Hi, we've got a rental firm that lets furnished offices, and they want a small voice assistant on every desk. It should look like an early-eighties all-in-one computer, disk slot and vents included. You press to talk, it sends your speech over Wi-Fi, answers out loud and shows a face on a screen. Talking, volume and power each need a control you can work by hand. Tenants are rough, so the talk and volume controls and the screen must take a thumb's full 60 N. The power control must take 20 N sideways, and the charging socket 20 N from a plug going in. Their depot will swap worn batteries, so it has to open and close again with hand tools and no cutting of glue.

It has to fit under a monitor shelf: at most 50 mm wide, 60 deep and 65 high. They post them out, so keep it under 100 g. The lit picture should be at least 25 mm across, so you can read the face from the next chair. It needs 2 hours away from the charger. It charges from any 5 V USB-C supply, draws no more than 3 W, and will often be talking while it charges in a room at 35 °C. Our software already runs on an ESP32-S3 with 16 MB of flash and 8 MB of RAM and draws the face at 240 x 240 pixels, so that's fixed.

We'll need about 300 a year, and parts and labour should stay under 45 dollars each. A small 3D-printing shop will build it. They can put 1,000 dollars into tooling in all, and one person assembles at one bench.

**Design reasoning**

**1. What a shared desk does to it**

The loads are abuse, not work: 60 N on either key or the glass, 20 N from a plug, 20 N across the power slider. Normal use is a fingertip. The other hard case is heat, when it charges and talks at 35 °C.

The 100 g limit rules out ballast heavy enough to help. At 74 g the case weighs 0.73 N, so rubber feet cannot hold it against a plug; the user steadies it. Key presses point between the front and rear feet, so they do not tip it.

**2. A computer's shape without a mould**

Even a simple mould at, say, 3,000 dollars would add 10 dollars a unit over 300, for one piece, and it breaks the tooling limit. The case is therefore filament-printed, with 2 mm walls and 0.25 mm of play per side between most mating prints.

- Shell and bezel could be one print. The screen's screws would then lie at the bottom of shoulders that are closed at the back, out of a screwdriver's reach. So the bezel is separate, on a seam that leans back 5°.
- The shell prints standing on that seam. Inside, surfaces close toward the back on slopes or by short bridges, so it needs no supports.
- A base 10 mm high carries the main board. A rear plate covers an opening of 23 x 22.2.

**3. Two keys that take a thumb**

A small tactile switch on a board saves height, but the thumb's force then goes into the board, and the cap needs a guide of its own. I use plate-mounted MX keyboard switches: 4 mm stroke, 0.45 N, with guide, spring and stops built in.

They clip into a 1.5 mm plate 14.4 below the shoulders. The two cut-outs run into each other, so I count only the ledges beside the switch. Each takes 30 N at 3.4 mm from the middle of the trough's 1.4 mm wall: 102 N·mm over 14.1 x 1.4²/6 = 4.6 mm³, or 22 MPa. PLA bears about 50 MPa along its layers, and this bending runs along them. A push on the cap's left or right edge, 6.7 mm off centre, puts 30 x (1 + 6.7/7.4) = 57 N on one ledge: 42 MPa.

**4. A face that can be pushed**

A 1.3-inch square panel lights 1.3 x 25.4/√2 = 23.3 mm, which is too small. A 1.54-inch one gives 27.7 mm, behind a 28.4 mm window.

Glue alone would be peeled by a push on the glass. Instead the panel lies between a foam frame and a 1.6 mm adapter board, which four 1.4 mm screws hold to the bezel. The trough's front wall backs the panel's upper part. Ignoring that wall, 60 N on a 35.1 mm span gives 60 x 35.1/4 = 527 N·mm over 18.3 x 1.6²/6 = 7.8 mm³, or 67 MPa, well within FR4.

**5. The warm board lies flat**

An upright board at the back would take the plug's 20 N square to its face and bend. Lying in the base, it takes it edge-on through its two screws. Radio module, USB socket and slide switch hang beneath; the antenna points forward, and the lead sockets are on top.

Charging and talking together should bring the board to an estimated 60 to 65 °C. PLA softens there, so the base and the power knob are PETG. Side vents and the rear plate's vents let air through.

**6. Two hours in one shoulder**

At the 50 mm width limit a shoulder beside the keys would be 50/2 − 2 − 11.5 = 11.5 mm wide inside, too narrow for a 14 mm round cell. A 400 mAh pouch cell, 32 x 20 x 7, slides into an 8 mm wide sleeve in the right shoulder, between foam pads.

It holds 3.7 x 0.4 = 1.48 Wh. Screen and radio take 0.57 W, or 0.63 W at 90% conversion: 2.3 hours listening. Speaking at full power a tenth of the time brings that to 2.0.

**7. Hearing past its own voice**

The boxed speaker fires through the left vents and the microphone listens at the front grille. Foam frames seal each to its own opening. The grille's slots slope down 39°, because straight ones would break into the panel's pocket.

**8. No wire in the joint**

Five leads join the top to the main board, with 8, 5, 4, 3 and 2 ways, so none fits a wrong socket there. Their plugs hang out of the rear opening while the case is screwed shut, and are plugged in through it afterwards.

**Making**

- Shell, bezel, rear plate, keycaps and emblems: printed PLA. Bezel and rear plate print face down, caps top down so that their stem sockets stand upright.
- Base and power knob: printed PETG, the base floor down, the knob on its flange.
- Main, display, microphone and key boards: etched FR4.
- Foam frames and pads: laser-cut from adhesive sheet, with no die to pay for.
- Bought: panel, switches, speaker, cell, ESP32-S3 module, microphone, mesh, connectors, screws and feet.

**Assembly**

1. Push the speaker, with its gasket on, against the left wall until two springy walls snap behind it.
2. Clip in the key switches and solder the key board under them. Slide in the padded cell.
3. Stick the foam frame and the mesh in the bezel. Join panel and adapter by the flex, and screw them in over the frame. Add gasket and microphone board.
4. Offer up the bezel 3.2 mm low and slide it up until it clicks.
5. Put the knob in the base. Lower the main board 2 mm forward, push it back so that the USB socket enters the wall, and screw it down.
6. Set the top on the base, drive four screws from below, plug in the leads and fit the rear plate.
7. Add the feet, press on the caps and glue in their emblems.

For a new cell, remove the rear plate, unplug the leads, take out the four case screws, lift off the top and slide its bezel down. The cell then pulls out forwards.

**Check**

- Look and hand controls: met, with a mock disk slot, vents, two keys and a slider.
- Size: met, 43 x 54 x 57 mm, with knob, feet and emblem.
- Mass: met by estimate, 74 g.
- Picture: met, 27.7 mm across.
- 60 N on the keys: the printed plate holds by calculation when cool, even at a cap's left or right edge; pushes on its front and back edges, the warm plate and the bought switches are to be tested. If the plate gives, the trough's walls must be thicker.
- 60 N on the screen: the adapter holds; the glass is to be tested.
- 20 N at the plug: to be tested. Even all on one of the board's posts, it gives 20 x 4.4 = 88 N·mm over 12 mm³, 7 MPa.
- 20 N on the slider: to be tested. Its grip sees 20 x 3.5 = 70 N·mm over 8.7 mm³, 8 MPa, but at the end of travel the bought switch's own stops take the load first. If they fail, the base's slot must be shortened to stop the knob before them.
- Two hours: missed. A new cell gives 2.0 by calculation, still to be tested; there is no margin for an ageing cell, which at 80% of its capacity gives 0.8 x 2.0 = 1.6 hours. The cell must hold more than 400 x 2/1.6 = 500 mAh and run 2/0.8 = 2.5 hours when new; it needs a larger sleeve, and its room between the screen's screws and the rear plate's, one of which points at it, has to be worked out.
- 5 V, 3 W: to be tested. Charging 5 x 0.2 = 1.0, electronics 0.63 and full speaker 1.1 make 2.7 W before losses in the power path.
- 35 °C while charging: to be tested. Lithium cells may usually charge only up to 45 °C, so the cell's temperature has to be worked out; if it is higher, the charging current must come down.
- Wi-Fi and the given software: the module and the 240 x 240 panel match; range is to be tested, since the microphone board's copper stands close to the antenna.
- Battery swap: met, with a screwdriver and tweezers and no glue to cut.
- 300 a year and the tooling limit: not shown. Printing needs no moulds or dies, but the hours for 6 units a week at one bench, and any stencils and jigs against 1,000 dollars, are to be added up.
- 45 dollars: not costed, which must be done before release. Printing, laser-cut foam and standard switches serve it.

Trade-offs I accept: screw threads in printed plastic wear with each opening, and the skin shows layer lines.

The PLA case will soften in a hot car, and a parcel van can get as hot. That stays open: shell, bezel and rear plate must be worked out again in PETG.

A fall to a hard floor is not worked out, and that I don't accept, since it could crush the pouch cell and start a fire. Drop tests from desk height must show that the cell stays whole; if it doesn't, its sleeve must be made stronger, at the cost of some grams.

The model that follows still has the 400 mAh cell, and nothing that the drop tests may call for. I hold back its release for both, and for the open points above.

design.py (build123d, millimetres) builds the pieces and their assembly, and ends with product, the parts list, where each made piece names the folder of its shop programs. Its other words: bodies: what moves as one, the first standing still; joins: how the copies of a body hold; joints: a tree, each at 0 in the pose drawn; holds_by: the pair that keeps a setting, or hand, or load; stops: copies that meet at the end of a range; springs: their two ends; cables: drawn only; order: each copy with the way it comes from, and how far; show: about six seconds of the product at work; carries: the load of its use; yearly: how many are made in a year; spec: the ratings, loads, sizes and flows of such a product. Part 1 of 2:

FILE: design.py
"""Retro desk voice robot: a printed case round an ESP32-S3, a square screen, two keys, a microphone and a speaker."""

from math import cos, radians, sin, tan

from build123d import *


# Case: x from the middle, y from the front of the base, z from its underside
WIDTH, DEPTH, BASE_H = 43, 48.5, 10
WALL, EDGE_R, BASE_R = 2, 1.6, 1.5
FIT = 0.25  # play on each side between prints that go into one another
LEAD_IN, SEAM_EDGE = 0.4, 0.2
SEAM_Y, FACE_H, FACE_TILT = 3.2, 45.6, 5  # foot, length and lean of the seam between bezel and shell
TOP_SLOPE = 6.5
BEVEL_Y, BEVEL_Z, BEVEL_R = 41.6, 40.8, 2.5
TROUGH_W, TROUGH_R = 19, 1.5
RIM, TROUGH_WALL = 0.6, 1.4  # the shoulders overhang the trough's walls
GROOVES, GROOVE_Y, GROOVE_PITCH = 6, 9.1, 2
GROOVE_X, GROOVE_L, GROOVE_W, GROOVE_DEPTH = 15.8, 8.4, 0.6, 0.6
VENT_COLUMNS, VENT_Y, VENT_L, VENT_W = 6, 25, 4.6, 1
VENT_PITCH, VENT_ROW_PITCH = 5.2, 1.8
SHELL_VENT_ROWS, SHELL_VENT_Z = 3, 17.5
BASE_VENT_ROWS, BASE_VENT_Z = 2, 5.1
INSIDE_X, INSIDE_Y = WIDTH / 2 - WALL, DEPTH - WALL
WELL_X = TROUGH_W / 2 + RIM
POCKET_X = WELL_X + TROUGH_WALL  # where the room in each shoulder begins

# Bezel: y up along the seam, z forward from it
BEZEL_T, BEZEL_BAND, BEZEL_BEVEL, BEZEL_R = 5.4, 1.4, 3.2, 1
BEZEL_CHIN = 1.7  # how far its outline would run on below the seam's foot
WINDOW, WINDOW_Y, WINDOW_R = 28.4, 25.1, 1.5
RECESS, RECESS_DEPTH = 32.3, 1.6
FRONT_ROW_Y = 4.8
GRILLE_SLOTS, GRILLE_X, GRILLE_PITCH = 7, 7.2, 1.9
GRILLE_L, GRILLE_W, GRILLE_LEAN = 2.3, 1, 30
DISK_X, DISK_Y, DISK_L, DISK_W, DISK_DEPTH = -8.6, 5.1, 12.8, 1.1, 0.8
DISK_GRIP_L, DISK_GRIP_W, DISK_HOLE_DEPTH = 3.8, 1.7, 2
DISK_RIBS, DISK_RIB_W, DISK_RIB_H = 14, 0.45, 0.3
DISK_RIB_PITCH = 0.8
# The bezel goes in low and slides up: lips locate it, two hooks pass behind catches, and its ears hook behind the front bosses
LIP_T, BEZEL_SLIDE = 1.2, 3.2
HOOK_Y, HOOK_T, HOOK_H, CATCH, CATCH_T = 41.5, 1.6, 3.2, 1.2, 0.9
EAR_W, EAR_T, EAR_CATCH, EAR_END = 4.3, 2.4, 1, 11.8
# A nib then clicks over a tongue in the trough's front wall and holds with about 5 N, until the case screws clamp the ears
NIB_W, NIB_H, NIB_LAND, LATCH_W, LATCH_SLIT = 5, 0.8, 0.4, 6, 0.6
DUCT_Y, DUCT_L, DUCT_W, LOUVRE = 2.9, 13.2, 2, 39  # the grille leads down into the microphone's duct
DUCT_COVER, DUCT_PORT_L = 0.8, 2.4

# Keys: y back along the top from the seam, z square to the top
FRONT_KEY_Y, REAR_KEY_Y = 14.8, 31.3
CAP_TOP, CAP_SHIFT, CAP_PROUD, CAP_R = 13.4, 1.2, 1.9, 1.5
CAP_FOOT, CAP_WALL, REAR_CAP_WALL, CAP_ROOF = 17.2, 1.2, 1, 3
PIT_D, PIT_PITCH, PIT_DEPTH = 0.9, 10.2, 0.8
PIXEL, FIGURE_PROUD, FIGURE_GAP = 1, 0.6, 0.6
RING_D, RING_BORE, RING_PROUD = 8.2, 6, 0.8
FIGURE_SEAT, FIGURE_TIE, RING_SEAT, GLUE_GAP = 0.8, 0.6, 1.2, 0.2
WELL_WALL, WELL_TOP, PLATE_DEPTH = 1.2, FACE_H - WALL, 14.4  # the trough's front wall and floor
# Cherry MX key switch: plate, cut-out, housing, cross stem, pins and travel
MX_PLATE, MX_HOLE, MX_FLANGE, MX_FLANGE_T = 1.5, 14, 15.6, 1
MX_BODY, MX_TOP, MX_ABOVE, MX_BELOW, MX_PIN_L = 13.9, 11, 6.6, 5, 3.3
MX_CROSS, MX_ARM, MX_CROSS_H, MX_TRAVEL = 4, 1.2, 3.6, 4
MX_SLIDER, MX_GUIDE, MX_FLOOR, MX_SPRING_D, MX_SPRING_TOP = (5.8, 7), (2, 8.8), -3.8, 4, 5.4
MX_POST_HOLE, MX_PIN_HOLE, MX_PINS = 4, 1.5, [(-5.08, 2.54), (-2.54, -3.81)]
CAP_BOSS, CAP_GRIP, CAP_RIB_R, CAP_RIB_X = 5.5, 0.09, 0.4, 1.3  # the square boss enters the MX housing either way round
HOLE_SHRINK, BRIDGE = 0.1, 9  # by which a printed hole comes out small, and the widest span that the shell bridges

# Rear plate
PLATE_W, PLATE_H, PLATE_T, PLATE_R, PLATE_Z = 40, 30.4, 2.4, 1.5, 26.4
# The opening that it covers, through which the leads are plugged, and its vents
HATCH_W, HATCH_H, SILL_H, SPIGOT_H, SPIGOT_T, SPIGOT_R = 2 * POCKET_X, 22.2, 2.5, 1.6, 1.6, 1.5
HATCH_Z, SILL_Y = BASE_H + SILL_H + HATCH_H / 2, INSIDE_Y - INSIDE_X + BRIDGE / 2
REAR_VENTS, REAR_VENT_Z, REAR_VENT_L, REAR_VENT_W, REAR_VENT_PITCH = 4, 27.4, 17, 1.5, 2.8
PLATE_SCREW_X = 17

# Thread-forming screws of 2 and what takes them
SCREW_D, SCREW_PITCH, HEAD_D = 2, 0.9, 3.8
CASE_SCREW_L, BOARD_SCREW_L, PLATE_SCREW_L = 10, 6, 7
PILOT_D, CLEAR_D, BOARD_HOLE_D, BOSS_D, TIP_ROOM = 1.6, 2.4, 2.2, 5, 0.6
CASE_SCREW_X, CASE_SCREW_YS, CASE_SCREW_Z = 17, (7.5, 44.6), 5.6
PILLAR_D, COUNTERBORE_D, FRONT_BOSS_H = 7, 4.6, 7.2
CASE_SCREWS = [(s * CASE_SCREW_X, y) for y in CASE_SCREW_YS for s in (-1, 1)]
FOOT_D, FOOT_H, FOOT_SEAT = 6, 1.5, 1
FEET = [(s * 10, y) for y in (6, DEPTH - 6) for s in (-1, 1)]

# Display: a 1.54-inch panel, 31.5 x 35 x 2.3 over the fold of its 24-way flex
PANEL_W, PANEL_L, PANEL_GLASS_L, PANEL_T, PANEL_PLAY = 31.5, 35, 33.7, 2.3, 0.3
PANEL_TOP = WINDOW_Y + PANEL_W / 2  # the border is even on three sides
FRAME_TAPE_T, GASKET_SQUEEZE = 1, 0.3
PANEL_FACE = PANEL_T  # its back lies flush with the bezel's, on the adapter
PANEL_SEAT = PANEL_FACE + FRAME_TAPE_T * (1 - GASKET_SQUEEZE)
FLEX_W, FLEX_T, FLEX_IN = 12.5, 0.15, 2
# The adapter backs the panel: four thread-forming screws of 1.4 draw it onto the bezel
ADAPTER_SCREW_D, ADAPTER_SCREW_L, ADAPTER_PILOT_D, ADAPTER_HOLE_D = 1.4, 5, 1.1, 1.6
ADAPTER_SCREW_X, ADAPTER_SCREW_YS, ADAPTER_TAB = 17.55, (12.6, 38.7), 3.2
ADAPTER_SCREWS = [(s * ADAPTER_SCREW_X, y) for y in ADAPTER_SCREW_YS for s in (-1, 1)]

# Speaker: it is pushed square onto its gasket, until two springy walls snap behind it
SPEAKER_L, SPEAKER_H, SPEAKER_T, SPEAKER_Z = 30, 20, 7, 22.9
GASKET_L, GASKET_T, GASKET_WEB = 28, 1.5, 1.5
SPEAKER_FACE_X = -INSIDE_X + GASKET_T * (1 - GASKET_SQUEEZE)
SPEAKER_BACK_X = SPEAKER_FACE_X + SPEAKER_T
SPEAKER_FRONT = VENT_Y - SPEAKER_L / 2 - FIT
CLIP_T, CLIP_PLAY, CLIP_BARB, CLIP_LAND, CLIP_RAMP, CLIP_END = 1, 0.1, 0.45, 0.2, 1.3, 30
LAND_W, LAND_T = 3.5, 0.9
CORBEL_Y = VENT_Y + SPEAKER_L / 2 + FIT - (SPEAKER_FACE_X + INSIDE_X)  # the rear corners are filled at 45 degrees from here

# Cell: it slides from the front into a sleeve, and lies between two foam pads; y and z as in the bezel
CELL_L, CELL_H, CELL_T = 32, 20, 7  # its length includes the protection board
CELL_X, CELL_Y = (POCKET_X + INSIDE_X) / 2, sum(ADAPTER_SCREW_YS) / 2  # midway between the heads of the adapter's screws
CELL_PAD, CELL_PAD_T, CELL_PAD_SQUEEZED = (6, 14), 2, 1.8
SLEEVE_T, SLEEVE_STOP_T = 1.2, 1.6
MIC_GASKET_T, MIC_GASKET_WEB, MESH_T = 1, 1.5, 0.1

# Main board, x and y as in the case
MAIN_W, MAIN_FRONT, MAIN_REAR, MAIN_T, MAIN_Z = 34, 4.3, DEPTH - 3.1, 1.2, 6.4
NOTCH_X, NOTCH_FRONT, NOTCH_REAR, BOARD_R = 13.2, 13.2, 40.2, 0.6
TONGUE_W, TONGUE_L = 11.4, 0.9
POST_X, POST_FRONT, POST_REAR = 14.7, 16.5, 37.6
MAIN_SCREWS, MAIN_RESTS = [(-POST_X, POST_REAR), (POST_X, POST_FRONT)], [(POST_X, POST_REAR), (-POST_X, POST_FRONT)]
MAIN_SLIDE = 2  # it is lowered this far forward, then pushed back
BASE_LIP_X, BASE_LIP_H = 17.4, 1.5
MODULE_W, MODULE_L, MODULE_T, MODULE_PCB, MODULE_Y = 18, 25.5, 3.1, 0.8, 17.3
# USB Type-C receptacle, with room for the standard plug's grip of 12.35 x 6.5
USB_X, USB_MOUTH_Y, USB_W, USB_H, USB_L = -7.5, DEPTH - 1, 8.94, 3.26, 7.35
USB_Y, USB_Z = USB_MOUTH_Y - USB_L / 2, MAIN_Z - USB_H / 2
USB_RECESS, USB_RECESS_R = (13, 7), 0.5
USB_LEGS, USB_LEG_X, USB_LEG_SLOT = [(-3.105, 1.7), (1.075, 1.4)], 4.32, 0.6
# C&K JS slide switch and its knob
SWITCH_X, SWITCH_L, SWITCH_W, SWITCH_H, SWITCH_TRAVEL = 8.5, 9, 3.6, 3.5, 2
SWITCH_Y, SWITCH_Z = MAIN_REAR - SWITCH_W / 2, MAIN_Z - SWITCH_H / 2
LEVER, LEVER_L = 1.5, 2
KNOB_W, KNOB_H, KNOB_SHIFT, KNOB_PROUD, KNOB_PLAY = 5, 3.6, 0.7, 3.5, 0.1
KNOB_FLANGE, KNOB_FLANGE_T, KNOB_RECESS = (7.4, 4.8), 1.25, 0.5
KNOB_RIBS, KNOB_RIB_W, KNOB_GROOVE = 3, 0.9, 0.55

# Small boards, each with its sockets on top; the key board's socket is beneath
ADAPTER_T, ADAPTER_Y, ADAPTER_FROM, ADAPTER_TO = 1.6, 22, 11, 29.3  # above this, two arms go on beside the trough
CELL_Z = -ADAPTER_T - CELL_PAD_SQUEEZED - CELL_L / 2
FLEX_SOCKET_Y, FLEX_SOCKET, FLEX_MOUTH, FLEX_HEIGHT = 16, (16.1, 5.6, 2), 4.4, 0.8
MIC_BOARD_W, MIC_BOARD_H, MIC_BOARD_T = 28.2, 7.8, 1
MIC_BOARD_X, MIC_BOARD_Y, MIC_BOARD_Z = 0.5, 4.2, -0.8
MIC_SCREWS, MIC_REST_D = [(-11.2, DUCT_Y), (-4.2, DUCT_Y)], 2
MIC_X, MIC_PORT_D, MIC_PORT_OFFSET, MIC_SIZE = 1.8, 0.5, 0.71, (2.65, 3.5, 1)
KEY_BOARD_W, KEY_BOARD_L, KEY_BOARD_T = 18, 31.4, 1.6
KEY_BOARD_Y = (FRONT_KEY_Y + REAR_KEY_Y) / 2

# JST GH sockets and plugs; no two leads have the same number of ways, and each has a lane of its own across the case
GH_PITCH, GH_DEPTH, GH_H, GH_MATED, GH_FLOOR, GH_PLUG_T, GH_OFFSET = 1.25, 4.25, 4.05, 7.3, 1.2, 2.6, 0.375
GH_GRIP = 0.02
SPEAKER_LANE, DISPLAY_LANE, KEY_LANE, MIC_LANE, CELL_LANE = -9, -3, 4, 9.2, 8.4
SOCKET_ROWS = (25.6, 32.6)
MAIN_SOCKETS = {"display": (DISPLAY_LANE, SOCKET_ROWS[0]), "microphone": (MIC_LANE + 0.6, SOCKET_ROWS[0]),
                "speaker": (SPEAKER_LANE, SOCKET_ROWS[1]), "keys": (-0.6, SOCKET_ROWS[1]), "cell": (CELL_LANE, SOCKET_ROWS[1])}
ADAPTER_SOCKET_Y, MIC_SOCKET_Y = 22, 3.8
WIRE_D, WIRE_R = 0.8, 2.4  # thin-walled 26 AWG, and its bends

UPRIGHT = (Align.CENTER, Align.CENTER, Align.MIN)
HANGING = (Align.CENTER, Align.CENTER, Align.MAX)
FACE = Plane((0, SEAM_Y, BASE_H), (1, 0, 0), (0, -cos(radians(FACE_TILT)), sin(radians(FACE_TILT))))
TOP = Plane(FACE.from_local_coords((0, FACE_H)), (1, 0, 0), (0, sin(radians(TOP_SLOPE)), cos(radians(TOP_SLOPE))))
INWARD = -FACE.z_dir
BACK = Plane((0, DEPTH, 0), (-1, 0, 0), (0, 1, 0))
FROM_BEZEL = FACE.location.inverse()  # the case's frame, in the bezel's


def behind_seam(y, depth=0):
    """The case's y and z of a place y up the seam and depth behind it."""
    point = FACE.from_local_coords((0, y, -depth))
    return point.Y, point.Z


def under_top(y, depth=0):
    """The case's y and z, at y, on a plane depth under the top."""
    slope = radians(TOP_SLOPE)
    return y, TOP.origin.Z - (y - TOP.origin.Y) * tan(slope) - depth / cos(slope)


def vents(rows, z):
    """A field of round-ended slots, in the case's y and z."""
    with BuildSketch() as field:
        with Locations((VENT_Y, z)), GridLocations(VENT_PITCH, VENT_ROW_PITCH, VENT_COLUMNS, rows):
            SlotOverall(VENT_L, VENT_W)
    return field.sketch


def shell_room():
    """The room under the shoulders, open in front and below; whatever closes it toward the back does so at a printable slope."""
    front, foot, rear = SEAM_Y - 2 * WALL, BASE_H - 2 * WALL, DEPTH + 2 * WALL
    bevel_slope = (under_top(BEVEL_Y)[1] - BEVEL_Z) / (DEPTH - BEVEL_Y)
    with BuildPart() as room:
        with BuildSketch(Plane.YZ):
            Polygon((front, foot), (rear, foot), (rear, BEVEL_Z - bevel_slope * (rear - DEPTH)), under_top(BEVEL_Y), under_top(front), align=None)
            offset(amount=-WALL, kind=Kind.INTERSECTION)
        extrude(amount=INSIDE_X, both=True)
        with BuildSketch():
            Polygon((0, front), (INSIDE_X, front), (INSIDE_X, CORBEL_Y), (POCKET_X, CORBEL_Y + INSIDE_X - POCKET_X), (POCKET_X, rear), (0, rear), align=None)
            mirror(about=Plane.YZ)
        extrude(amount=TOP.origin.Z, mode=Mode.INTERSECT)
    return room.part


def cell_sleeve():
    """The walls round the cell, with noses at 45 degrees; the cell's lead leaves by the notch between them."""
    mouth, stop = -CELL_Z - CELL_L / 2, -CELL_Z + CELL_L / 2 + CELL_PAD_SQUEEZED
    shelf, roof, floor = CELL_Y - CELL_H / 2, CELL_Y + CELL_H / 2 + 2 * FIT, FACE_H - PLATE_DEPTH - MX_PLATE
    shelf_nose = mouth + INSIDE_X - WELL_X
    notch = (floor - shelf + mouth + shelf_nose) / 2
    with BuildPart() as sleeve:
        with BuildSketch(FACE.offset(-mouth)):
            with Locations((WELL_X, shelf - SLEEVE_T)):
                Rectangle(INSIDE_X - WELL_X, roof - shelf + 2 * SLEEVE_T, align=Align.MIN)
        extrude(amount=stop + SLEEVE_STOP_T - mouth, dir=INWARD)
        with BuildSketch(Plane(FACE.location * Plane.XZ.offset(-shelf).location)):
            Polygon((WELL_X, -mouth), (WELL_X, -shelf_nose), (INSIDE_X, -mouth), align=None)
        extrude(amount=SLEEVE_T, dir=-FACE.y_dir, mode=Mode.SUBTRACT)
        with BuildSketch(Plane.YZ.offset(WELL_X)):
            Polygon(behind_seam(shelf, mouth), behind_seam(shelf, shelf_nose), behind_seam(floor + mouth - notch, notch), behind_seam(floor, mouth), align=None)
        extrude(amount=TROUGH_WALL, dir=(1, 0, 0), mode=Mode.SUBTRACT)
    with BuildPart() as room:
        with BuildSketch(FACE):
            with Locations((POCKET_X, shelf)):
                Rectangle(INSIDE_X - POCKET_X, roof - shelf, align=Align.MIN)
        extrude(amount=stop, dir=INWARD)
    return sleeve.part, room.part


def speaker_clips():
    """The two springy walls above and below the speaker, each with a barb and a nose at 45 degrees."""
    side, tip = SPEAKER_H / 2 + CLIP_PLAY, SPEAKER_BACK_X + CLIP_LAND + CLIP_RAMP
    barb = SPEAKER_H / 2 - CLIP_BARB
    with BuildPart() as clips:
        with BuildSketch(Plane((0, CLIP_END, SPEAKER_Z), (1, 0, 0), (0, -1, 0))):
            Polygon((-INSIDE_X, side), (SPEAKER_BACK_X, side), (SPEAKER_BACK_X, barb), (SPEAKER_BACK_X + CLIP_LAND, barb),
                    (tip, side + CLIP_LAND), (tip, side + CLIP_T), (-INSIDE_X, side + CLIP_T), align=None)
            mirror(about=Plane.XZ)
        extrude(amount=CLIP_END - SPEAKER_FRONT, dir=(0, -1, 0))
        with BuildSketch(Plane.XY.offset(SPEAKER_Z)):
            Polygon((-INSIDE_X, SPEAKER_FRONT), (tip, SPEAKER_FRONT), (tip, SPEAKER_FRONT + tip + INSIDE_X), align=None)
        extrude(amount=SPEAKER_H, both=True, mode=Mode.SUBTRACT)
    return clips.part


def make_shell():
    front, floor, cut_out = SEAM_Y - WALL, PLATE_DEPTH + MX_PLATE, MX_HOLE + HOLE_SHRINK
    room, clips, (sleeve, sleeve_room) = shell_room(), speaker_clips(), cell_sleeve()
    with BuildPart() as shell:
        # Two shoulders with rounded edges, broken at the seam
        with BuildSketch(Plane.YZ.offset(TROUGH_W / 2)) as side:
            Polygon(behind_seam(0), (DEPTH, BASE_H), (DEPTH, BEVEL_Z), under_top(BEVEL_Y), behind_seam(FACE_H), align=None)
            fillet(side.vertices().filter_by(lambda v: v.X > DEPTH / 2 and v.Y > BASE_H + 1), BEVEL_R)
        extrude(amount=(WIDTH - TROUGH_W) / 2)
        for end, radius in ((-1, EDGE_R), (0, TROUGH_R)):
            rim = shell.faces().sort_by(Axis.X)[end].edges()
            fillet(rim.filter_by(lambda e: e.center().Y > DEPTH / 4 and e.center().Z > BASE_H + 1), radius)
        chamfer(shell.faces().sort_by(Axis.Y)[0].edges().filter_by(lambda e: e.center().Z > BASE_H + 1), SEAM_EDGE)
        mirror(about=Plane.YZ)
        add(room, mode=Mode.SUBTRACT)
        # The trough's walls, its floor, which is the keys' plate, and its front wall
        with BuildSketch(Plane.YZ.offset(WELL_X)):
            Polygon(under_top(front, floor), under_top(DEPTH, floor), (DEPTH, BEVEL_Z - WALL), under_top(BEVEL_Y - WALL / 2, WALL / 2), under_top(front, WALL / 2), align=None)
        wall = extrude(amount=TROUGH_WALL, dir=(1, 0, 0))
        mirror(wall, about=Plane.YZ)
        with BuildSketch(Plane.YZ):
            Polygon(under_top(front, floor), under_top(DEPTH, floor), under_top(DEPTH, PLATE_DEPTH), under_top(front, PLATE_DEPTH), align=None)
        extrude(amount=WELL_X, both=True)
        with BuildSketch(FACE):
            with Locations((0, WELL_TOP)):
                Rectangle(2 * WELL_X, WELL_TOP - FACE_H + floor - MX_PLATE / 2, align=(Align.CENTER, Align.MAX))
            # Two slits free the tongue that latches the bezel
            with Locations((0, WELL_TOP)), GridLocations(LATCH_W + LATCH_SLIT, 1, 2, 1):
                Rectangle(LATCH_SLIT, WELL_TOP - FACE_H + PLATE_DEPTH, align=(Align.CENTER, Align.MAX), mode=Mode.SUBTRACT)
        extrude(amount=WELL_WALL, dir=INWARD)
        # Shoulder grooves
        with BuildSketch(TOP):
            with Locations((0, GROOVE_Y + GROOVE_PITCH * (GROOVES - 1) / 2)), GridLocations(2 * GROOVE_X, GROOVE_PITCH, 2, GROOVES):
                SlotOverall(GROOVE_L, GROOVE_W)
        extrude(amount=GROOVE_DEPTH, both=True, mode=Mode.SUBTRACT)
        # Side vents
        extrude(Plane.YZ * vents(SHELL_VENT_ROWS, SHELL_VENT_Z), WIDTH, both=True, mode=Mode.SUBTRACT)
        # The outermost left vents end blind where the speaker's gasket crosses them
        with Locations((-INSIDE_X - LAND_T / 2, VENT_Y, SHELL_VENT_Z)), GridLocations(1, GASKET_L, 1, 2):
            Box(LAND_T, LAND_W, SHELL_VENT_ROWS * VENT_ROW_PITCH)
        # Cut-outs for two MX switches; behind each switch they close in at 45 degrees
        with BuildSketch(TOP.offset(-floor)):
            with Locations((0, FRONT_KEY_Y), (0, REAR_KEY_Y)):
                Rectangle(cut_out, cut_out)
                with Locations((0, cut_out / 2)):
                    Trapezoid(cut_out, (cut_out - BRIDGE) / 2, 45, align=(Align.CENTER, Align.MIN))
        extrude(amount=MX_PLATE, mode=Mode.SUBTRACT)
        # Catches for the bezel's hooks, each with a lead-in
        with BuildSketch(Plane(FACE.location * Plane.XZ.offset(-HOOK_Y).location)) as catch:
            Polygon((INSIDE_X, 0), (INSIDE_X - CATCH, 0), (INSIDE_X - CATCH, -CATCH_T), (INSIDE_X, -CATCH_T - CATCH), align=None)
        rib = extrude(amount=FACE_H - WALL / 2 - HOOK_Y, dir=FACE.y_dir)
        lead_in = extrude(catch.sketch, CATCH / cos(radians(45)), dir=FACE.x_dir - FACE.y_dir)
        mirror([rib, lead_in], about=Plane.YZ)
        # Front bosses, cut back for the roots of the bezel's ears
        with BuildSketch(Plane.YZ.offset(CASE_SCREW_X - EAR_W / 2)):
            Polygon((CASE_SCREW_YS[0] - BOSS_D / 2, BASE_H), (SPEAKER_FRONT, BASE_H), (SPEAKER_FRONT, BASE_H + FRONT_BOSS_H),
                    (SEAM_Y, BASE_H + FRONT_BOSS_H), (SEAM_Y, BASE_H + EAR_T + LEAD_IN), align=None)
        boss = extrude(amount=INSIDE_X - CASE_SCREW_X + EAR_W / 2, dir=(1, 0, 0))
        mirror(boss, about=Plane.YZ)
        # Sill of the rear opening, on gussets at 45 degrees: it keeps the leads off the base's rim
        with BuildSketch(Plane.XY.offset(BASE_H)):
            Polygon((0, INSIDE_Y), (BRIDGE / 2, INSIDE_Y), (INSIDE_X, SILL_Y), (INSIDE_X, INSIDE_Y), (POCKET_X, DEPTH), (0, DEPTH), align=None)
            mirror(about=Plane.YZ)
        extrude(amount=SILL_H)
        # What holds the speaker and the cell
        add([clips, sleeve])
        add(sleeve_room, mode=Mode.SUBTRACT)
        split(bisect_by=FACE, keep=Keep.BOTTOM)
        # Pilot holes
        with Locations(BACK), Locations((PLATE_SCREW_X, PLATE_Z), (-PLATE_SCREW_X, PLATE_Z)):
            CounterSinkHole(PILOT_D / 2, PILOT_D / 2 + LEAD_IN, PLATE_SCREW_L - PLATE_T + TIP_ROOM, 90)
        with Locations(*[Location((x, y, BASE_H), (180, 0, 0)) for x, y in CASE_SCREWS]):
            CounterSinkHole(PILOT_D / 2, PILOT_D / 2 + LEAD_IN, CASE_SCREW_Z + CASE_SCREW_L - BASE_H + TIP_ROOM, 90)
    # Its own frame is the bezel's: the seam, on which it is printed, is z = 0
    with BuildPart() as on_seam:
        with Locations(FROM_BEZEL):
            add(shell.part)
    return on_seam.part


def make_bezel():
    height, middle = FACE_H + BEZEL_CHIN, (FACE_H - BEZEL_CHIN) / 2
    disk_left = DISK_X - DISK_L / 2
    with BuildPart() as bezel:
        # A straight band, then the bevel all round, cut level where it lies on the base
        with BuildSketch():
            with Locations((0, middle)):
                RectangleRounded(WIDTH, height, EDGE_R)
        extrude(amount=BEZEL_BAND)
        chamfer(bezel.edges().group_by(Axis.Z)[0], SEAM_EDGE)
        for z, inset, radius in ((BEZEL_BAND, 0, EDGE_R), (BEZEL_T, BEZEL_BEVEL, BEZEL_R)):
            with BuildSketch(Plane.XY.offset(z)):
                with Locations((0, middle)):
                    RectangleRounded(WIDTH - 2 * inset, height - 2 * inset, radius)
        loft(ruled=True)
        split(bisect_by=Plane.XZ.rotated((FACE_TILT, 0, 0)), keep=Keep.BOTTOM)
        # Window and its sloping recess
        for z, size in ((BEZEL_T - RECESS_DEPTH, WINDOW), (BEZEL_T, RECESS)):
            with BuildSketch(Plane.XY.offset(z)):
                with Locations((0, WINDOW_Y)):
                    RectangleRounded(size, size, WINDOW_R)
        loft(ruled=True, mode=Mode.SUBTRACT)
        with BuildSketch():
            with Locations((0, WINDOW_Y)):
                RectangleRounded(WINDOW, WINDOW, WINDOW_R)
        extrude(amount=BEZEL_T - RECESS_DEPTH, mode=Mode.SUBTRACT)
        # Pocket for the panel
        with BuildSketch():
            with Locations((0, PANEL_TOP - PANEL_L / 2)):
                Rectangle(PANEL_W + 2 * PANEL_PLAY, PANEL_L + 2 * PANEL_PLAY)
        extrude(amount=PANEL_SEAT, mode=Mode.SUBTRACT)
        chamfer(bezel.faces().sort_by(Axis.Z)[0].inner_wires()[0].edges(), LEAD_IN - 0.1)
        # Mock disk slot: wider at the left, ribbed, with a hole at the right
        with BuildSketch(Plane.XY.offset(BEZEL_T)):
            with Locations((DISK_X, DISK_Y)):
                SlotOverall(DISK_L, DISK_W)
            with Locations((disk_left, DISK_Y - DISK_W / 2)):
                RectangleRounded(DISK_GRIP_L, DISK_GRIP_W, DISK_W / 2, align=(Align.MIN, Align.MIN))
        extrude(amount=-DISK_DEPTH, mode=Mode.SUBTRACT)
        with Locations((disk_left + DISK_RIB_PITCH * (DISK_RIBS + 1) / 2, DISK_Y, BEZEL_T - DISK_DEPTH)), GridLocations(DISK_RIB_PITCH, 1, DISK_RIBS, 1):
            Box(DISK_RIB_W, 2 * DISK_GRIP_W, DISK_RIB_H, align=UPRIGHT)
        with Locations((DISK_X + (DISK_L - DISK_W) / 2, DISK_Y, BEZEL_T)):
            Hole(DISK_W / 2, DISK_HOLE_DEPTH)
        # Grille
        with BuildSketch(Plane.XY.offset(BEZEL_T)):
            with Locations((GRILLE_X, FRONT_ROW_Y)), GridLocations(GRILLE_PITCH, 1, GRILLE_SLOTS, 1):
                SlotOverall(GRILLE_L, GRILLE_W, rotation=90 + GRILLE_LEAN)
        extrude(amount=(BEZEL_T - PANEL_SEAT) / cos(radians(LOUVRE)), dir=(0, -sin(radians(LOUVRE)), -cos(radians(LOUVRE))), mode=Mode.SUBTRACT)
        # Microphone duct, covered but for one port; the bosses of its board, and a rest under its socket
        with BuildSketch(Plane.XY.offset(DUCT_COVER)):
            with Locations((GRILLE_X, DUCT_Y)):
                RectangleRounded(DUCT_L, DUCT_W, DUCT_W / 4)
        extrude(amount=PANEL_SEAT - DUCT_COVER, mode=Mode.SUBTRACT)
        with BuildSketch():
            with Locations((MIC_X, DUCT_Y)):
                RectangleRounded(DUCT_PORT_L, DUCT_W, DUCT_W / 4)
        extrude(amount=DUCT_COVER, mode=Mode.SUBTRACT)
        with Locations(*MIC_SCREWS):
            Cylinder(BOSS_D / 2 - LEAD_IN, -MIC_BOARD_Z, align=HANGING)
        with Locations((MIC_LANE, DUCT_Y)):
            Cylinder(MIC_REST_D / 2, -MIC_BOARD_Z, align=HANGING)
        with Locations(*[Location((x, y, MIC_BOARD_Z), (180, 0, 0)) for x, y in MIC_SCREWS]):
            CounterSinkHole(PILOT_D / 2, PILOT_D / 2 + LEAD_IN / 2, BOARD_SCREW_L - MIC_BOARD_T + TIP_ROOM, 90)
        # Pilot holes for the adapter's screws
        with Locations(*[Location((x, y, 0), (180, 0, 0)) for x, y in ADAPTER_SCREWS]):
            CounterSinkHole(ADAPTER_PILOT_D / 2, ADAPTER_HOLE_D / 2, ADAPTER_SCREW_L - ADAPTER_T + TIP_ROOM, 90)
        # The nib that rides over the shell's tongue
        with BuildSketch(Plane.YZ):
            Polygon((WELL_TOP, 0), (WELL_TOP + NIB_H, -NIB_H), (WELL_TOP + NIB_H + NIB_LAND, -NIB_H), (WELL_TOP + NIB_H + 2 * NIB_LAND, 0), align=None)
        extrude(amount=NIB_W / 2, both=True)
        # Lip, hook and ear on each side; the lips also locate the adapter, between its tabs
        out_x, in_x = INSIDE_X - FIT, POCKET_X + 2 * FIT
        lip_from, lip_to = ADAPTER_SCREW_YS[0] + ADAPTER_TAB / 2 + FIT, ADAPTER_SCREW_YS[1] - ADAPTER_TAB / 2 - FIT
        with BuildSketch(Plane.XZ.offset(-lip_from)):
            Polygon((out_x - LIP_T, 0), (out_x - LIP_T, -ADAPTER_T), (out_x - LEAD_IN, -ADAPTER_T), (out_x, LEAD_IN - ADAPTER_T), (out_x, 0), align=None)
            mirror(about=Plane.YZ)
        extrude(amount=lip_to - lip_from, dir=(0, 1, 0))
        with BuildSketch(Plane.XZ.offset(-HOOK_Y)):
            Polygon((in_x, 0), (in_x, -HOOK_H), (out_x - LEAD_IN, -HOOK_H), (out_x, LEAD_IN - HOOK_H), (out_x, -CATCH_T - CATCH),
                    (out_x - CATCH, -CATCH_T), (out_x - CATCH, 0), align=None)
            mirror(about=Plane.YZ)
        extrude(amount=HOOK_T, dir=(0, 1, 0))
        screw_y, root, under, flank = CASE_SCREW_YS[0], WALL + FIT, BASE_H - EAR_T, SPEAKER_FRONT + CLIP_PLAY
        for x, _ in CASE_SCREWS[:2]:
            with BuildSketch(Plane(FROM_BEZEL * Plane.YZ.offset(x).location)):
                Polygon((root, BASE_H), (root + EAR_T, under), (EAR_END, under), (EAR_END, BASE_H + EAR_CATCH), (flank + EAR_CATCH, BASE_H + EAR_CATCH),
                        (flank, BASE_H), (screw_y - BOSS_D / 2 - FIT, BASE_H), (SEAM_Y, BASE_H + EAR_T), align=None)
            extrude(amount=EAR_W / 2, both=True)
            with Locations(FROM_BEZEL * Pos(x, screw_y, BASE_H)):
                Hole(CLEAR_D / 2, EAR_T)
    return bezel.part


def make_base():
    with BuildPart() as base:
        with BuildSketch():
            with Locations((0, DEPTH / 2)):
                RectangleRounded(WIDTH, DEPTH, BASE_R)
        extrude(amount=BASE_H)
        chamfer(base.edges().group_by(Axis.Z)[0], LEAD_IN)
        # Tray
        with BuildSketch(Plane.XY.offset(WALL)):
            with Locations((0, DEPTH / 2)):
                Rectangle(WIDTH - 2 * WALL, DEPTH - 2 * WALL)
        extrude(amount=BASE_H, mode=Mode.SUBTRACT)
        # Side vents
        extrude(Plane.YZ * vents(BASE_VENT_ROWS, BASE_VENT_Z), WIDTH, both=True, mode=Mode.SUBTRACT)
        # Pillars for the case screws; the front ones carry the bezel's ears
        for x, y in CASE_SCREWS:
            corner_y, top = (WALL, BASE_H - EAR_T) if y < DEPTH / 2 else (INSIDE_Y, BASE_H)
            with Locations((x, y, WALL)):
                Cylinder(PILLAR_D / 2, top - WALL, align=UPRIGHT)
            with Locations((x, (y + corner_y) / 2, WALL)):
                Box(PILLAR_D, abs(y - corner_y), top - WALL, align=UPRIGHT)
        # Lips on corbels: they locate the shell, between the bezel's ears and the sill's gussets
        corbel, lip_top = INSIDE_X - BASE_LIP_X, BASE_H + BASE_LIP_H
        with BuildSketch(Plane.XZ.offset(-EAR_END - FIT)):
            Polygon((INSIDE_X, BASE_H - corbel), (INSIDE_X, BASE_H), (INSIDE_X - FIT, BASE_H), (INSIDE_X - FIT, lip_top - LEAD_IN),
                    (INSIDE_X - FIT - LEAD_IN, lip_top), (BASE_LIP_X, lip_top), (BASE_LIP_X, BASE_H), align=None)
            mirror(about=Plane.YZ)
        extrude(amount=SILL_Y - EAR_END - FIT, dir=(0, 1, 0))
        # Posts under the main board, each with a fence for its edge
        for x, y in MAIN_SCREWS + MAIN_RESTS:
            side = 1 if x > 0 else -1
            with Locations((x, y, WALL)):
                Cylinder(BOSS_D / 2, MAIN_Z - WALL, align=UPRIGHT)
            with Locations((x + side * BOSS_D / 2, y, WALL)):
                Box(BOSS_D / 2, WALL, MAIN_Z - WALL, align=UPRIGHT)
            with Locations((side * (MAIN_W / 2 + FIT + LIP_T / 2), y, WALL)):
                Box(LIP_T, WALL, MAIN_Z + MAIN_T - WALL, align=UPRIGHT)
        with Locations(*[(x, y, MAIN_Z) for x, y in MAIN_SCREWS]):
            CounterSinkHole(PILOT_D / 2, PILOT_D / 2 + LEAD_IN / 2, BOARD_SCREW_L - MAIN_T + TIP_ROOM, 90)
        # Sunk case screws and seats for the feet
        with Locations(*[Location((x, y, 0), (180, 0, 0)) for x, y in CASE_SCREWS]):
            CounterBoreHole(CLEAR_D / 2, COUNTERBORE_D / 2, CASE_SCREW_Z, BASE_H)
        with Locations(*FEET):
            Cylinder(FOOT_D / 2 + FIT, FOOT_SEAT, align=UPRIGHT, mode=Mode.SUBTRACT)
        # USB Type-C opening in a recess for the plug, and the knob's slot
        with BuildSketch(BACK):
            with Locations((-USB_X, USB_Z)):
                RectangleRounded(*USB_RECESS, USB_RECESS_R)
        extrude(amount=USB_MOUTH_Y - DEPTH, mode=Mode.SUBTRACT)
        with BuildSketch(BACK):
            with Locations((-USB_X, USB_Z)):
                RectangleRounded(USB_W + 2 * FIT, USB_H + 2 * FIT, 1.4)
            with Locations((-SWITCH_X - KNOB_SHIFT, SWITCH_Z)):
                Rectangle(KNOB_W + SWITCH_TRAVEL + 2 * FIT, KNOB_H + 2 * FIT)
        extrude(amount=-WALL, mode=Mode.SUBTRACT)
        with BuildSketch(BACK.offset(-WALL)):
            with Locations((-SWITCH_X, SWITCH_Z)):
                Rectangle(KNOB_FLANGE[0] + SWITCH_TRAVEL + 2 * FIT, KNOB_FLANGE[1] + 2 * FIT)
        extrude(amount=KNOB_RECESS, mode=Mode.SUBTRACT)
    return base.part


def make_rear_plate():
    with BuildPart() as plate:
        with BuildSketch():
            RectangleRounded(PLATE_W, PLATE_H, PLATE_R)
        extrude(amount=PLATE_T)
        chamfer(plate.edges().group_by(Axis.Z)[-1], LEAD_IN - 0.1)
        # Spigot, vents and screw holes
        with BuildSketch():
            with Locations((0, HATCH_Z - PLATE_Z)):
                RectangleRounded(HATCH_W - 2 * FIT, HATCH_H - 2 * FIT, SPIGOT_R)
                RectangleRounded(HATCH_W - 2 * (FIT + SPIGOT_T), HATCH_H - 2 * (FIT + SPIGOT_T), LEAD_IN, mode=Mode.SUBTRACT)
        extrude(amount=-SPIGOT_H)
        chamfer(plate.faces().sort_by(Axis.Z)[0].outer_wire().edges(), LEAD_IN)
        with BuildSketch():
            with Locations((0, REAR_VENT_Z - PLATE_Z)), GridLocations(1, REAR_VENT_PITCH, 1, REAR_VENTS):
                SlotOverall(REAR_VENT_L, REAR_VENT_W)
        extrude(amount=PLATE_T, mode=Mode.SUBTRACT)
        with Locations((PLATE_SCREW_X, 0, PLATE_T), (-PLATE_SCREW_X, 0, PLATE_T)):
            CounterSinkHole(CLEAR_D / 2, HEAD_D / 2, PLATE_T, 90)
    return plate.part


def cross(more=0):
    """The section of an MX stem."""
    with BuildSketch() as section:
        Rectangle(MX_CROSS + more, MX_ARM + more)
        Rectangle(MX_ARM + more, MX_CROSS + more)
    return section.sketch


def stem_socket():
    """A cap's socket for an MX stem, with crush ribs that take up the print's scatter."""
    with BuildSketch() as section:
        add(cross(HOLE_SHRINK))
        with GridLocations(2 * CAP_RIB_X, MX_ARM - CAP_GRIP + 2 * CAP_RIB_R, 2, 2):
            Circle(CAP_RIB_R, mode=Mode.SUBTRACT)
    return section.sketch


def figure(tied, grow=0):
    """The stepped hook and dot of the front key, with or without the tie between them."""
    stem_end, dot_top = -2.5 + FIGURE_GAP / PIXEL, -2.5
    hook = [(-1, stem_end), (1, stem_end), (1, -0.5), (3, -0.5), (3, 0.5), (4, 0.5), (4, 3.5), (3, 3.5), (3, 4.5), (-3, 4.5), (-3, 3.5),
            (-4, 3.5), (-4, 0.5), (-2, 0.5), (-2, 2.5), (1.5, 2.5), (1.5, 1.5), (0, 1.5), (0, 0.5), (-1, 0.5)]
    with BuildSketch() as outline:
        Polygon(*[(x * PIXEL, y * PIXEL) for x, y in hook], align=None)
        with Locations((0, (dot_top - 1) * PIXEL)):
            Rectangle(2 * PIXEL, 2 * PIXEL)
        if tied:
            with Locations((0, dot_top * PIXEL)):
                Rectangle(2 * PIXEL, 2 * PIXEL)
        if grow:
            offset(amount=grow, kind=Kind.INTERSECTION)
        fillet(outline.vertices(), 0.25)
    return outline.sketch


CAP_H = PLATE_DEPTH - MX_ABOVE + CAP_PROUD  # both caps stand on the stem's shoulder, z = 0
REAR_CAP_H = PLATE_DEPTH - MX_ABOVE


def make_front_cap():
    with BuildPart() as cap:
        for z, size, shift in ((0, CAP_FOOT, 0), (CAP_H, CAP_TOP, CAP_SHIFT)):
            with BuildSketch(Plane.XY.offset(z)):
                with Locations((0, shift)):
                    RectangleRounded(size, size, CAP_R)
        loft(ruled=True)
        fillet(cap.edges().group_by(Axis.Z)[-1], 0.3)
        # The skirt passes over the switch
        chamfer(cap.edges().group_by(Axis.Z)[0], LEAD_IN)
        share = 1 - CAP_ROOF / CAP_H
        for z, size, shift in ((0, CAP_FOOT, 0), (CAP_H - CAP_ROOF, CAP_FOOT + (CAP_TOP - CAP_FOOT) * share, CAP_SHIFT * share)):
            with BuildSketch(Plane.XY.offset(z)):
                with Locations((0, shift)):
                    RectangleRounded(size - 2 * CAP_WALL, size - 2 * CAP_WALL, CAP_R / 3)
        loft(ruled=True, mode=Mode.SUBTRACT)
        # Socket for the MX cross stem
        with BuildSketch():
            RectangleRounded(CAP_BOSS, CAP_BOSS, CAP_R)
        extrude(amount=CAP_H - CAP_ROOF)
        extrude(stem_socket(), CAP_H - CAP_ROOF, mode=Mode.SUBTRACT)
        Cone(MX_ARM + LEAD_IN, MX_ARM / 2, MX_ARM / 2 + LEAD_IN, align=UPRIGHT, mode=Mode.SUBTRACT)
        # Corner pits and the figure's seat
        with Locations((0, CAP_SHIFT, CAP_H)), GridLocations(PIT_PITCH, PIT_PITCH, 2, 2):
            Hole(PIT_D / 2, PIT_DEPTH)
        extrude(Pos(0, CAP_SHIFT, CAP_H) * figure(True, GLUE_GAP), FIGURE_SEAT, dir=(0, 0, -1), mode=Mode.SUBTRACT)
    return cap.part


def make_figure():
    with BuildPart() as emblem:
        extrude(figure(True), FIGURE_TIE, dir=(0, 0, 1))
        extrude(Pos(0, 0, FIGURE_TIE) * figure(False), FIGURE_SEAT + FIGURE_PROUD - FIGURE_TIE, dir=(0, 0, 1))
    return emblem.part


def make_rear_cap():
    skirt_h = REAR_CAP_H - CAP_ROOF
    with BuildPart() as cap:
        # The skirt flares over the switch at the sides and the back; in front it is open, where the front cap's skirt stands
        for wall, mode in ((0, Mode.ADD), (REAR_CAP_WALL, Mode.SUBTRACT)):
            for z, size in ((0, CAP_FOOT), (skirt_h, CAP_TOP)):
                with BuildSketch(Plane.XY.offset(z)):
                    RectangleRounded(size - 2 * wall, size - 2 * wall, CAP_R - wall)
            loft(ruled=True, mode=mode)
        split(bisect_by=Plane.XZ.offset(CAP_TOP / 2 - CAP_R), keep=Keep.BOTTOM)
        # Straight-sided top, with the ring's seat
        with BuildSketch(Plane.XY.offset(skirt_h)):
            RectangleRounded(CAP_TOP, CAP_TOP, CAP_R)
        extrude(amount=CAP_ROOF)
        with Locations((0, 0, REAR_CAP_H)):
            Hole(RING_D / 2 + GLUE_GAP, RING_SEAT)
        # Socket for the MX cross stem, on a boss longer than the stroke
        with BuildSketch():
            RectangleRounded(CAP_BOSS, CAP_BOSS, CAP_R)
        extrude(amount=skirt_h)
        extrude(stem_socket(), MX_CROSS_H + LEAD_IN, mode=Mode.SUBTRACT)
        Cone(MX_ARM + LEAD_IN, MX_ARM / 2, MX_ARM / 2 + LEAD_IN, align=UPRIGHT, mode=Mode.SUBTRACT)
    return cap.part


def make_ring():
    with BuildPart() as ring:
        with BuildSketch():
            Circle(RING_D / 2)
            Circle(RING_BORE / 2, mode=Mode.SUBTRACT)
        extrude(amount=RING_SEAT + RING_PROUD)
    return ring.part


KNOB_Y = MAIN_REAR + KNOB_PLAY  # its inner face, which runs on the switch's housing


def make_knob():
    height, pitch = DEPTH + KNOB_PROUD - KNOB_Y, KNOB_RIB_W + KNOB_GROOVE
    grip_w = KNOB_RIBS * pitch - KNOB_GROOVE
    grip_x = KNOB_SHIFT + (KNOB_W - grip_w) / 2
    with BuildPart() as knob:
        Box(*KNOB_FLANGE, KNOB_FLANGE_T, align=UPRIGHT)
        # The neck runs in the base's slot; the ribbed grip stands on its end away from the USB socket, beyond the rear plate
        with Locations((KNOB_SHIFT, 0)):
            Box(KNOB_W, KNOB_H, DEPTH - KNOB_Y, align=UPRIGHT)
        with Locations((grip_x, 0)):
            Box(grip_w, KNOB_H, height, align=UPRIGHT)
        chamfer(knob.edges().group_by(Axis.Z)[-1].filter_by(Axis.X), LEAD_IN)
        with Locations((grip_x, 0, height)), GridLocations(pitch, 1, KNOB_RIBS - 1, 1):
            Box(KNOB_GROOVE, KNOB_H, KNOB_GROOVE, align=HANGING, mode=Mode.SUBTRACT)
        # Socket for the switch's lever
        Box(LEVER + FIT, LEVER + FIT, LEVER_L + FIT, align=UPRIGHT, mode=Mode.SUBTRACT)
        chamfer(knob.faces().sort_by(Axis.Z)[0].inner_wires()[0].edges(), LEAD_IN / 2)
    return knob.part


# Pieces cut from adhesive foam sheet, drawn at their free thickness
FOAM_R = 0.5


def foam(size, thickness, opening=None, shift=0, opening_r=FOAM_R):
    with BuildPart() as pad:
        with BuildSketch():
            with Locations((0, shift)):
                RectangleRounded(*size, FOAM_R)
            if opening:
                RectangleRounded(*opening, opening_r, mode=Mode.SUBTRACT)
        extrude(amount=thickness)
    return pad.part


MIC_GASKET = (DUCT_PORT_L + 2 * MIC_GASKET_WEB, DUCT_W + 2 * MIC_GASKET_WEB)
FOAM = {
    "panel_tape": dict(size=(PANEL_W, PANEL_GLASS_L), thickness=FRAME_TAPE_T, opening=(WINDOW, WINDOW), shift=(PANEL_W - PANEL_GLASS_L) / 2, opening_r=WINDOW_R),
    "cell_pad": dict(size=CELL_PAD, thickness=CELL_PAD_T),
    "speaker_gasket": dict(size=(GASKET_L, SPEAKER_H), thickness=GASKET_T, opening=(GASKET_L - 2 * GASKET_WEB, SPEAKER_H - 2 * GASKET_WEB)),
    "microphone_gasket": dict(size=MIC_GASKET, thickness=MIC_GASKET_T, opening=(DUCT_PORT_L, DUCT_W)),
}


def make_panel_tape():
    return foam(**FOAM["panel_tape"])


def make_cell_pad():
    return foam(**FOAM["cell_pad"])


def make_speaker_gasket():
    return foam(**FOAM["speaker_gasket"])


def make_microphone_gasket():
    return foam(**FOAM["microphone_gasket"])


# Circuit boards
def on_adapter(x, y):
    """A place behind the bezel, on the adapter, which faces the back."""
    return -x, y - ADAPTER_Y


def on_mic_board(x, y):
    """A place behind the bezel, on the microphone board, which faces the back."""
    return MIC_BOARD_X - x, y - MIC_BOARD_Y


KEYS_ON_BOARD = [(0, FRONT_KEY_Y - KEY_BOARD_Y), (0, REAR_KEY_Y - KEY_BOARD_Y)]


def make_main_board():
    with BuildPart() as board:
        with BuildSketch() as outline:
            with Locations((0, (MAIN_FRONT + MAIN_REAR) / 2)):
                Rectangle(2 * NOTCH_X, MAIN_REAR - MAIN_FRONT)
            with Locations((0, (NOTCH_FRONT + NOTCH_REAR) / 2)):
                Rectangle(MAIN_W, NOTCH_REAR - NOTCH_FRONT)
            tongue = USB_X + TONGUE_W / 2
            Polygon((-NOTCH_X, MAIN_REAR), (tongue + TONGUE_L, MAIN_REAR), (tongue, MAIN_REAR + TONGUE_L), (-NOTCH_X, MAIN_REAR + TONGUE_L), align=None)
            fillet(outline.vertices(), BOARD_R)
            with Locations(*MAIN_SCREWS):
                Circle(BOARD_HOLE_D / 2, mode=Mode.SUBTRACT)
            for y, length in USB_LEGS:
                with Locations((USB_X - USB_LEG_X, USB_Y + y), (USB_X + USB_LEG_X, USB_Y + y)):
                    SlotOverall(length, USB_LEG_SLOT, rotation=90, mode=Mode.SUBTRACT)
        extrude(amount=MAIN_T)
    return board.part


def make_display_adapter():
    top = ADAPTER_SCREW_YS[1] + ADAPTER_TAB / 2
    with BuildPart() as board:
        with BuildSketch() as outline:
            with Locations(on_adapter(0, ADAPTER_FROM)):
                Rectangle(2 * (INSIDE_X - LIP_T - 2 * FIT), top - ADAPTER_FROM, align=(Align.CENTER, Align.MIN))
            with Locations(*[on_adapter(0, y) for y in ADAPTER_SCREW_YS]):
                Rectangle(2 * (INSIDE_X - FIT), ADAPTER_TAB)
            with Locations(on_adapter(0, ADAPTER_TO)):
                Rectangle(2 * (POCKET_X + LEAD_IN), top, align=(Align.CENTER, Align.MIN), mode=Mode.SUBTRACT)
            fillet(outline.vertices(), BOARD_R - 0.1)
            with Locations(*[on_adapter(*p) for p in ADAPTER_SCREWS]):
                Circle(ADAPTER_HOLE_D / 2, mode=Mode.SUBTRACT)
        extrude(amount=ADAPTER_T)
    return board.part


def make_microphone_board():
    with BuildPart() as board:
        with BuildSketch():
            RectangleRounded(MIC_BOARD_W, MIC_BOARD_H, BOARD_R)
            with Locations(*[on_mic_board(*p) for p in MIC_SCREWS]):
                Circle(BOARD_HOLE_D / 2, mode=Mode.SUBTRACT)
            with Locations(on_mic_board(MIC_X, DUCT_Y)):
                Circle(MIC_PORT_D / 2, mode=Mode.SUBTRACT)
        extrude(amount=MIC_BOARD_T)
    return board.part

def make_key_board():
    with BuildPart() as board:
        with BuildSketch():
            RectangleRounded(KEY_BOARD_W, KEY_BOARD_L, BOARD_R)
            with Locations(*KEYS_ON_BOARD):
                Circle(MX_POST_HOLE / 2, mode=Mode.SUBTRACT)
                with Locations(*MX_PINS):
                    Circle(MX_PIN_HOLE / 2, mode=Mode.SUBTRACT)
        extrude(amount=KEY_BOARD_T)
    return board.part


# Bought parts, to their catalogue sizes
def make_display():
    """z = 0 is the glass's face, y = 0 the middle of the lit square."""
    bottom, fold = PANEL_W / 2 - PANEL_GLASS_L, PANEL_W / 2 - PANEL_L + FLEX_T / 2
    start, back = -PANEL_T / 3, -PANEL_T - FLEX_T
    out = -PANEL_T - ADAPTER_T - FLEX_HEIGHT
    gap = (MIC_BOARD_Y + MIC_BOARD_H / 2 + ADAPTER_FROM) / 2 - WINDOW_Y
    tip = FLEX_SOCKET_Y - FLEX_MOUTH + FLEX_IN - WINDOW_Y
    with BuildPart() as display:
        with Locations((0, bottom + PANEL_GLASS_L / 2)):
            Box(PANEL_W, PANEL_GLASS_L, PANEL_T, align=HANGING)
        # The flex folds round the lower edge and rises to the adapter; the stiffener at its tip is left off
        with BuildSketch(Plane.YZ):
            with BuildLine():
                FilletPolyline((bottom + 0.5, start), (fold, start), (fold, back), (gap - 0.6, back), (gap, out), (tip, out), radius=0.7)
                offset(amount=FLEX_T / 2, side=Side.BOTH)
            make_face()
        extrude(amount=FLEX_W / 2, both=True)
    return display.part


def make_key_switch():  # z = 0 is the top of the plate
    with BuildPart() as housing:
        Box(MX_BODY, MX_BODY, MX_BELOW, align=HANGING)
        chamfer(housing.edges().group_by(Axis.Z)[0], 0.6)
        Box(MX_FLANGE, MX_FLANGE, MX_FLANGE_T, align=UPRIGHT)
        for z, size in ((MX_FLANGE_T, MX_BODY), (MX_ABOVE, MX_TOP)):
            with BuildSketch(Plane.XY.offset(z)):
                Rectangle(size, size)
        loft(ruled=True)
        # Two latch arms that catch under the plate
        with BuildSketch(Plane.XZ):
            Polygon((MX_BODY / 2, -MX_PLATE - 2), (MX_HOLE / 2 + 0.35, -MX_PLATE - 0.3), (MX_HOLE / 2 + 0.35, -MX_PLATE), (MX_BODY / 2, -MX_PLATE), align=None)
            mirror(about=Plane.YZ)
        extrude(amount=1.8, both=True)
        with Locations((MX_BODY / 2 - 0.9, 0), (0.9 - MX_BODY / 2, 0)):
            Box(0.6, 4.6, MX_BELOW - 0.8, align=HANGING, mode=Mode.SUBTRACT)
        with GridLocations(MX_BODY - 0.6, 4.1, 2, 2):
            Box(1.2, 0.5, MX_BELOW - 0.8, align=HANGING, mode=Mode.SUBTRACT)
        # The stem's guide, with a stop at each end
        with Locations((0, 0, MX_FLOOR)):
            Box(MX_SLIDER[0] + 0.1, MX_SLIDER[1] + 0.1, MX_ABOVE - MX_FLOOR, align=UPRIGHT, mode=Mode.SUBTRACT)
            Box(MX_GUIDE[0] + 0.1, MX_GUIDE[1] + 0.1, MX_ABOVE - 1 - MX_FLOOR, align=UPRIGHT, mode=Mode.SUBTRACT)
        with Locations((0, 0, -MX_BELOW)):
            Cylinder(MX_POST_HOLE / 2 - 0.08, MX_PIN_L, align=HANGING)
            with Locations(*MX_PINS):
                Cylinder(MX_PIN_HOLE / 2 - 0.1, MX_PIN_L, align=HANGING)
    return housing.part


def make_key_stem():
    foot = MX_FLOOR + MX_TRAVEL
    with BuildPart() as stem:
        with Locations((0, 0, foot)):
            Box(*MX_SLIDER, MX_ABOVE - foot, align=UPRIGHT)
            Box(*MX_GUIDE, MX_ABOVE - 1 - foot, align=UPRIGHT)
            Cylinder(MX_SPRING_D / 2 + 0.15, MX_SPRING_TOP - foot, align=UPRIGHT, mode=Mode.SUBTRACT)
        extrude(Pos(0, 0, MX_ABOVE) * cross(), MX_CROSS_H)
    return stem.part


def make_key_spring():  # a coil of 0.22 wire, drawn as its envelope at the fitted length
    with BuildPart() as spring:
        with BuildSketch():
            Circle(MX_SPRING_D / 2)
            Circle(MX_SPRING_D / 2 - 0.22, mode=Mode.SUBTRACT)
        extrude(amount=MX_SPRING_TOP - MX_FLOOR)
    return spring.part


def make_slide_switch():  # it hangs from z = 0
    with BuildPart() as body:
        Box(SWITCH_L, SWITCH_W, SWITCH_H, align=HANGING)
        with Locations((0, 0, -SWITCH_H / 2)):
            Box(2 * LEVER + 1 + SWITCH_TRAVEL, 2.1, 2.3, mode=Mode.SUBTRACT)
            with Locations((0, SWITCH_W / 2)):
                Box(LEVER + SWITCH_TRAVEL + 0.1, SWITCH_W, LEVER + 0.1, mode=Mode.SUBTRACT)
        with Locations((0, -SWITCH_W / 2 - 0.8)), GridLocations(2.5, 1, 3, 1):
            Box(0.6, 1.6, 0.3, align=HANGING)
    return body.part


def make_switch_lever():
    with BuildPart() as lever:
        Box(2 * LEVER + 1, 2, 2.2)
        Box(LEVER, SWITCH_W / 2 + LEVER_L, LEVER, align=(Align.CENTER, Align.MIN, Align.CENTER))
    return lever.part


def make_usb_socket():  # it hangs from z = 0 with its mouth toward +y
    middle = Plane.XZ.shift_origin((0, 0, -USB_H / 2))
    with BuildPart() as socket:
        with BuildSketch(middle):
            RectangleRounded(USB_W, USB_H, 1.3)
        extrude(amount=USB_L / 2, both=True)
        with BuildSketch(middle.offset(-USB_L / 2)):
            RectangleRounded(8.34, 2.56, 1.1)
            Rectangle(6.69, 0.7, mode=Mode.SUBTRACT)
        extrude(amount=6.2, mode=Mode.SUBTRACT)
        for y, length in USB_LEGS:
            with Locations((-USB_LEG_X, y, -USB_H / 2), (USB_LEG_X, y, -USB_H / 2)):
                Box(0.29, length - USB_LEG_SLOT, USB_H / 2 + MAIN_T, align=UPRIGHT)
    return socket.part


def make_radio_module():  # it hangs from z = 0 with its antenna toward -y
    with BuildPart() as module:
        Box(MODULE_W, MODULE_L, MODULE_PCB, align=HANGING)
        with Locations((0, 2.9)):
            Box(15.8, 17.6, MODULE_T, align=HANGING)
        chamfer(module.edges().group_by(Axis.Z)[0], 0.2)
    return module.part


def make_flex_socket():  # its mouth is toward -y
    with BuildPart() as socket:
        with Locations((0, FLEX_SOCKET[1] / 2 - FLEX_MOUTH)):
            Box(*FLEX_SOCKET, align=UPRIGHT)
        with Locations((0, -FLEX_MOUTH, FLEX_HEIGHT)):
            Box(FLEX_W + 0.1, 2 * FLEX_IN + 0.4, FLEX_T + 0.05, mode=Mode.SUBTRACT)
    return socket.part


def make_microphone():  # its port is on the z axis
    with BuildPart() as microphone:
        with Locations((0, MIC_PORT_OFFSET)):
            Box(*MIC_SIZE, align=UPRIGHT)
        Cylinder(MIC_PORT_D / 2, MIC_SIZE[2] / 2, align=UPRIGHT, mode=Mode.SUBTRACT)
    return microphone.part


def make_mesh():
    return foam(MIC_GASKET, MESH_T)


def plug_section(ways, less=0):
    """A GH plug's section, with the rib that keys it."""
    with BuildSketch() as section:
        Rectangle((ways + 1) * GH_PITCH - less, GH_PLUG_T - less)
        with Locations((0, GH_PLUG_T / 2)):
            Rectangle(GH_PITCH, 0.6)
    return section.sketch


def make_socket(ways):
    with BuildPart() as socket:
        Box((ways - 1) * GH_PITCH + 4.5, GH_DEPTH, GH_H, align=UPRIGHT)
        extrude(Pos(0, 0, GH_FLOOR) * plug_section(ways, GH_GRIP), GH_H, mode=Mode.SUBTRACT)
        with Locations((0, -GH_DEPTH / 2 - 0.35)), GridLocations(GH_PITCH, 1, ways, 1):
            Box(0.3, 0.7, 0.2, align=UPRIGHT)
    return socket.part


def make_plug(ways):  # as it stands in its socket
    with BuildPart() as plug:
        extrude(Pos(0, 0, GH_FLOOR) * plug_section(ways), GH_MATED - GH_FLOOR)
        with Locations((0, GH_PLUG_T / 2, GH_MATED)):
            Box(2 * GH_PITCH, 1.4, 1.6, align=HANGING)
    return plug.part


def make_speaker():  # it faces -z
    with BuildPart() as speaker:
        with BuildSketch():
            RectangleRounded(SPEAKER_L, SPEAKER_H, FOAM_R)
        extrude(amount=SPEAKER_T)
        with BuildSketch():
            RectangleRounded(SPEAKER_L - 5, SPEAKER_H - 5, 5)
        extrude(amount=1, mode=Mode.SUBTRACT)
        with BuildSketch(Plane.XY.offset(1)):
            RectangleRounded(SPEAKER_L - 10, SPEAKER_H - 10, 3)
        extrude(amount=-0.4)
    return speaker.part


def make_cell():  # its protection board is toward +z
    with BuildPart() as cell:
        Box(CELL_T, CELL_H, CELL_L)
        fillet(cell.edges().filter_by(Axis.Z), 1.5)
    return cell.part


def make_pan_screw(d, length):
    with BuildPart() as screw:
        with BuildSketch(Plane.XZ):
            Polygon((0, -length), (0.1 * d, -length), (d / 2, 0.8 * d - length), (d / 2, 0), (0.95 * d, 0), (0.95 * d, 0.48 * d), (0.65 * d, 0.83 * d), (0, 0.83 * d), align=None)
        revolve(axis=Axis.Z)
        with Locations((0, 0, 0.83 * d)), PolarLocations(0, 2, angular_range=180):
            Box(d, 0.22 * d, 0.45 * d, align=HANGING, mode=Mode.SUBTRACT)
    return screw.part


def make_plate_screw():  # z = 0 is the top of its head
    with BuildPart() as screw:
        with BuildSketch(Plane.XZ):
            Polygon((0, -PLATE_SCREW_L), (0.2, -PLATE_SCREW_L), (SCREW_D / 2, 1.6 - PLATE_SCREW_L), (SCREW_D / 2, (SCREW_D - HEAD_D) / 2), (HEAD_D / 2, 0), (0, 0), align=None)
        revolve(axis=Axis.Z)
        with PolarLocations(0, 2, angular_range=180):
            Box(1.9, 0.45, 0.7, align=HANGING, mode=Mode.SUBTRACT)
    return screw.part


def make_foot():
    with BuildPart() as foot:
        Cone(FOOT_D / 2 - 0.5, FOOT_D / 2, FOOT_H, align=HANGING)
    return foot.part


# Where things stand in the product
CASE = Pos(0, 0, FOOT_H - FOOT_SEAT)
AT_FACE, AT_TOP, AT_BACK = CASE * FACE.location, CASE * TOP.location, CASE * BACK.location
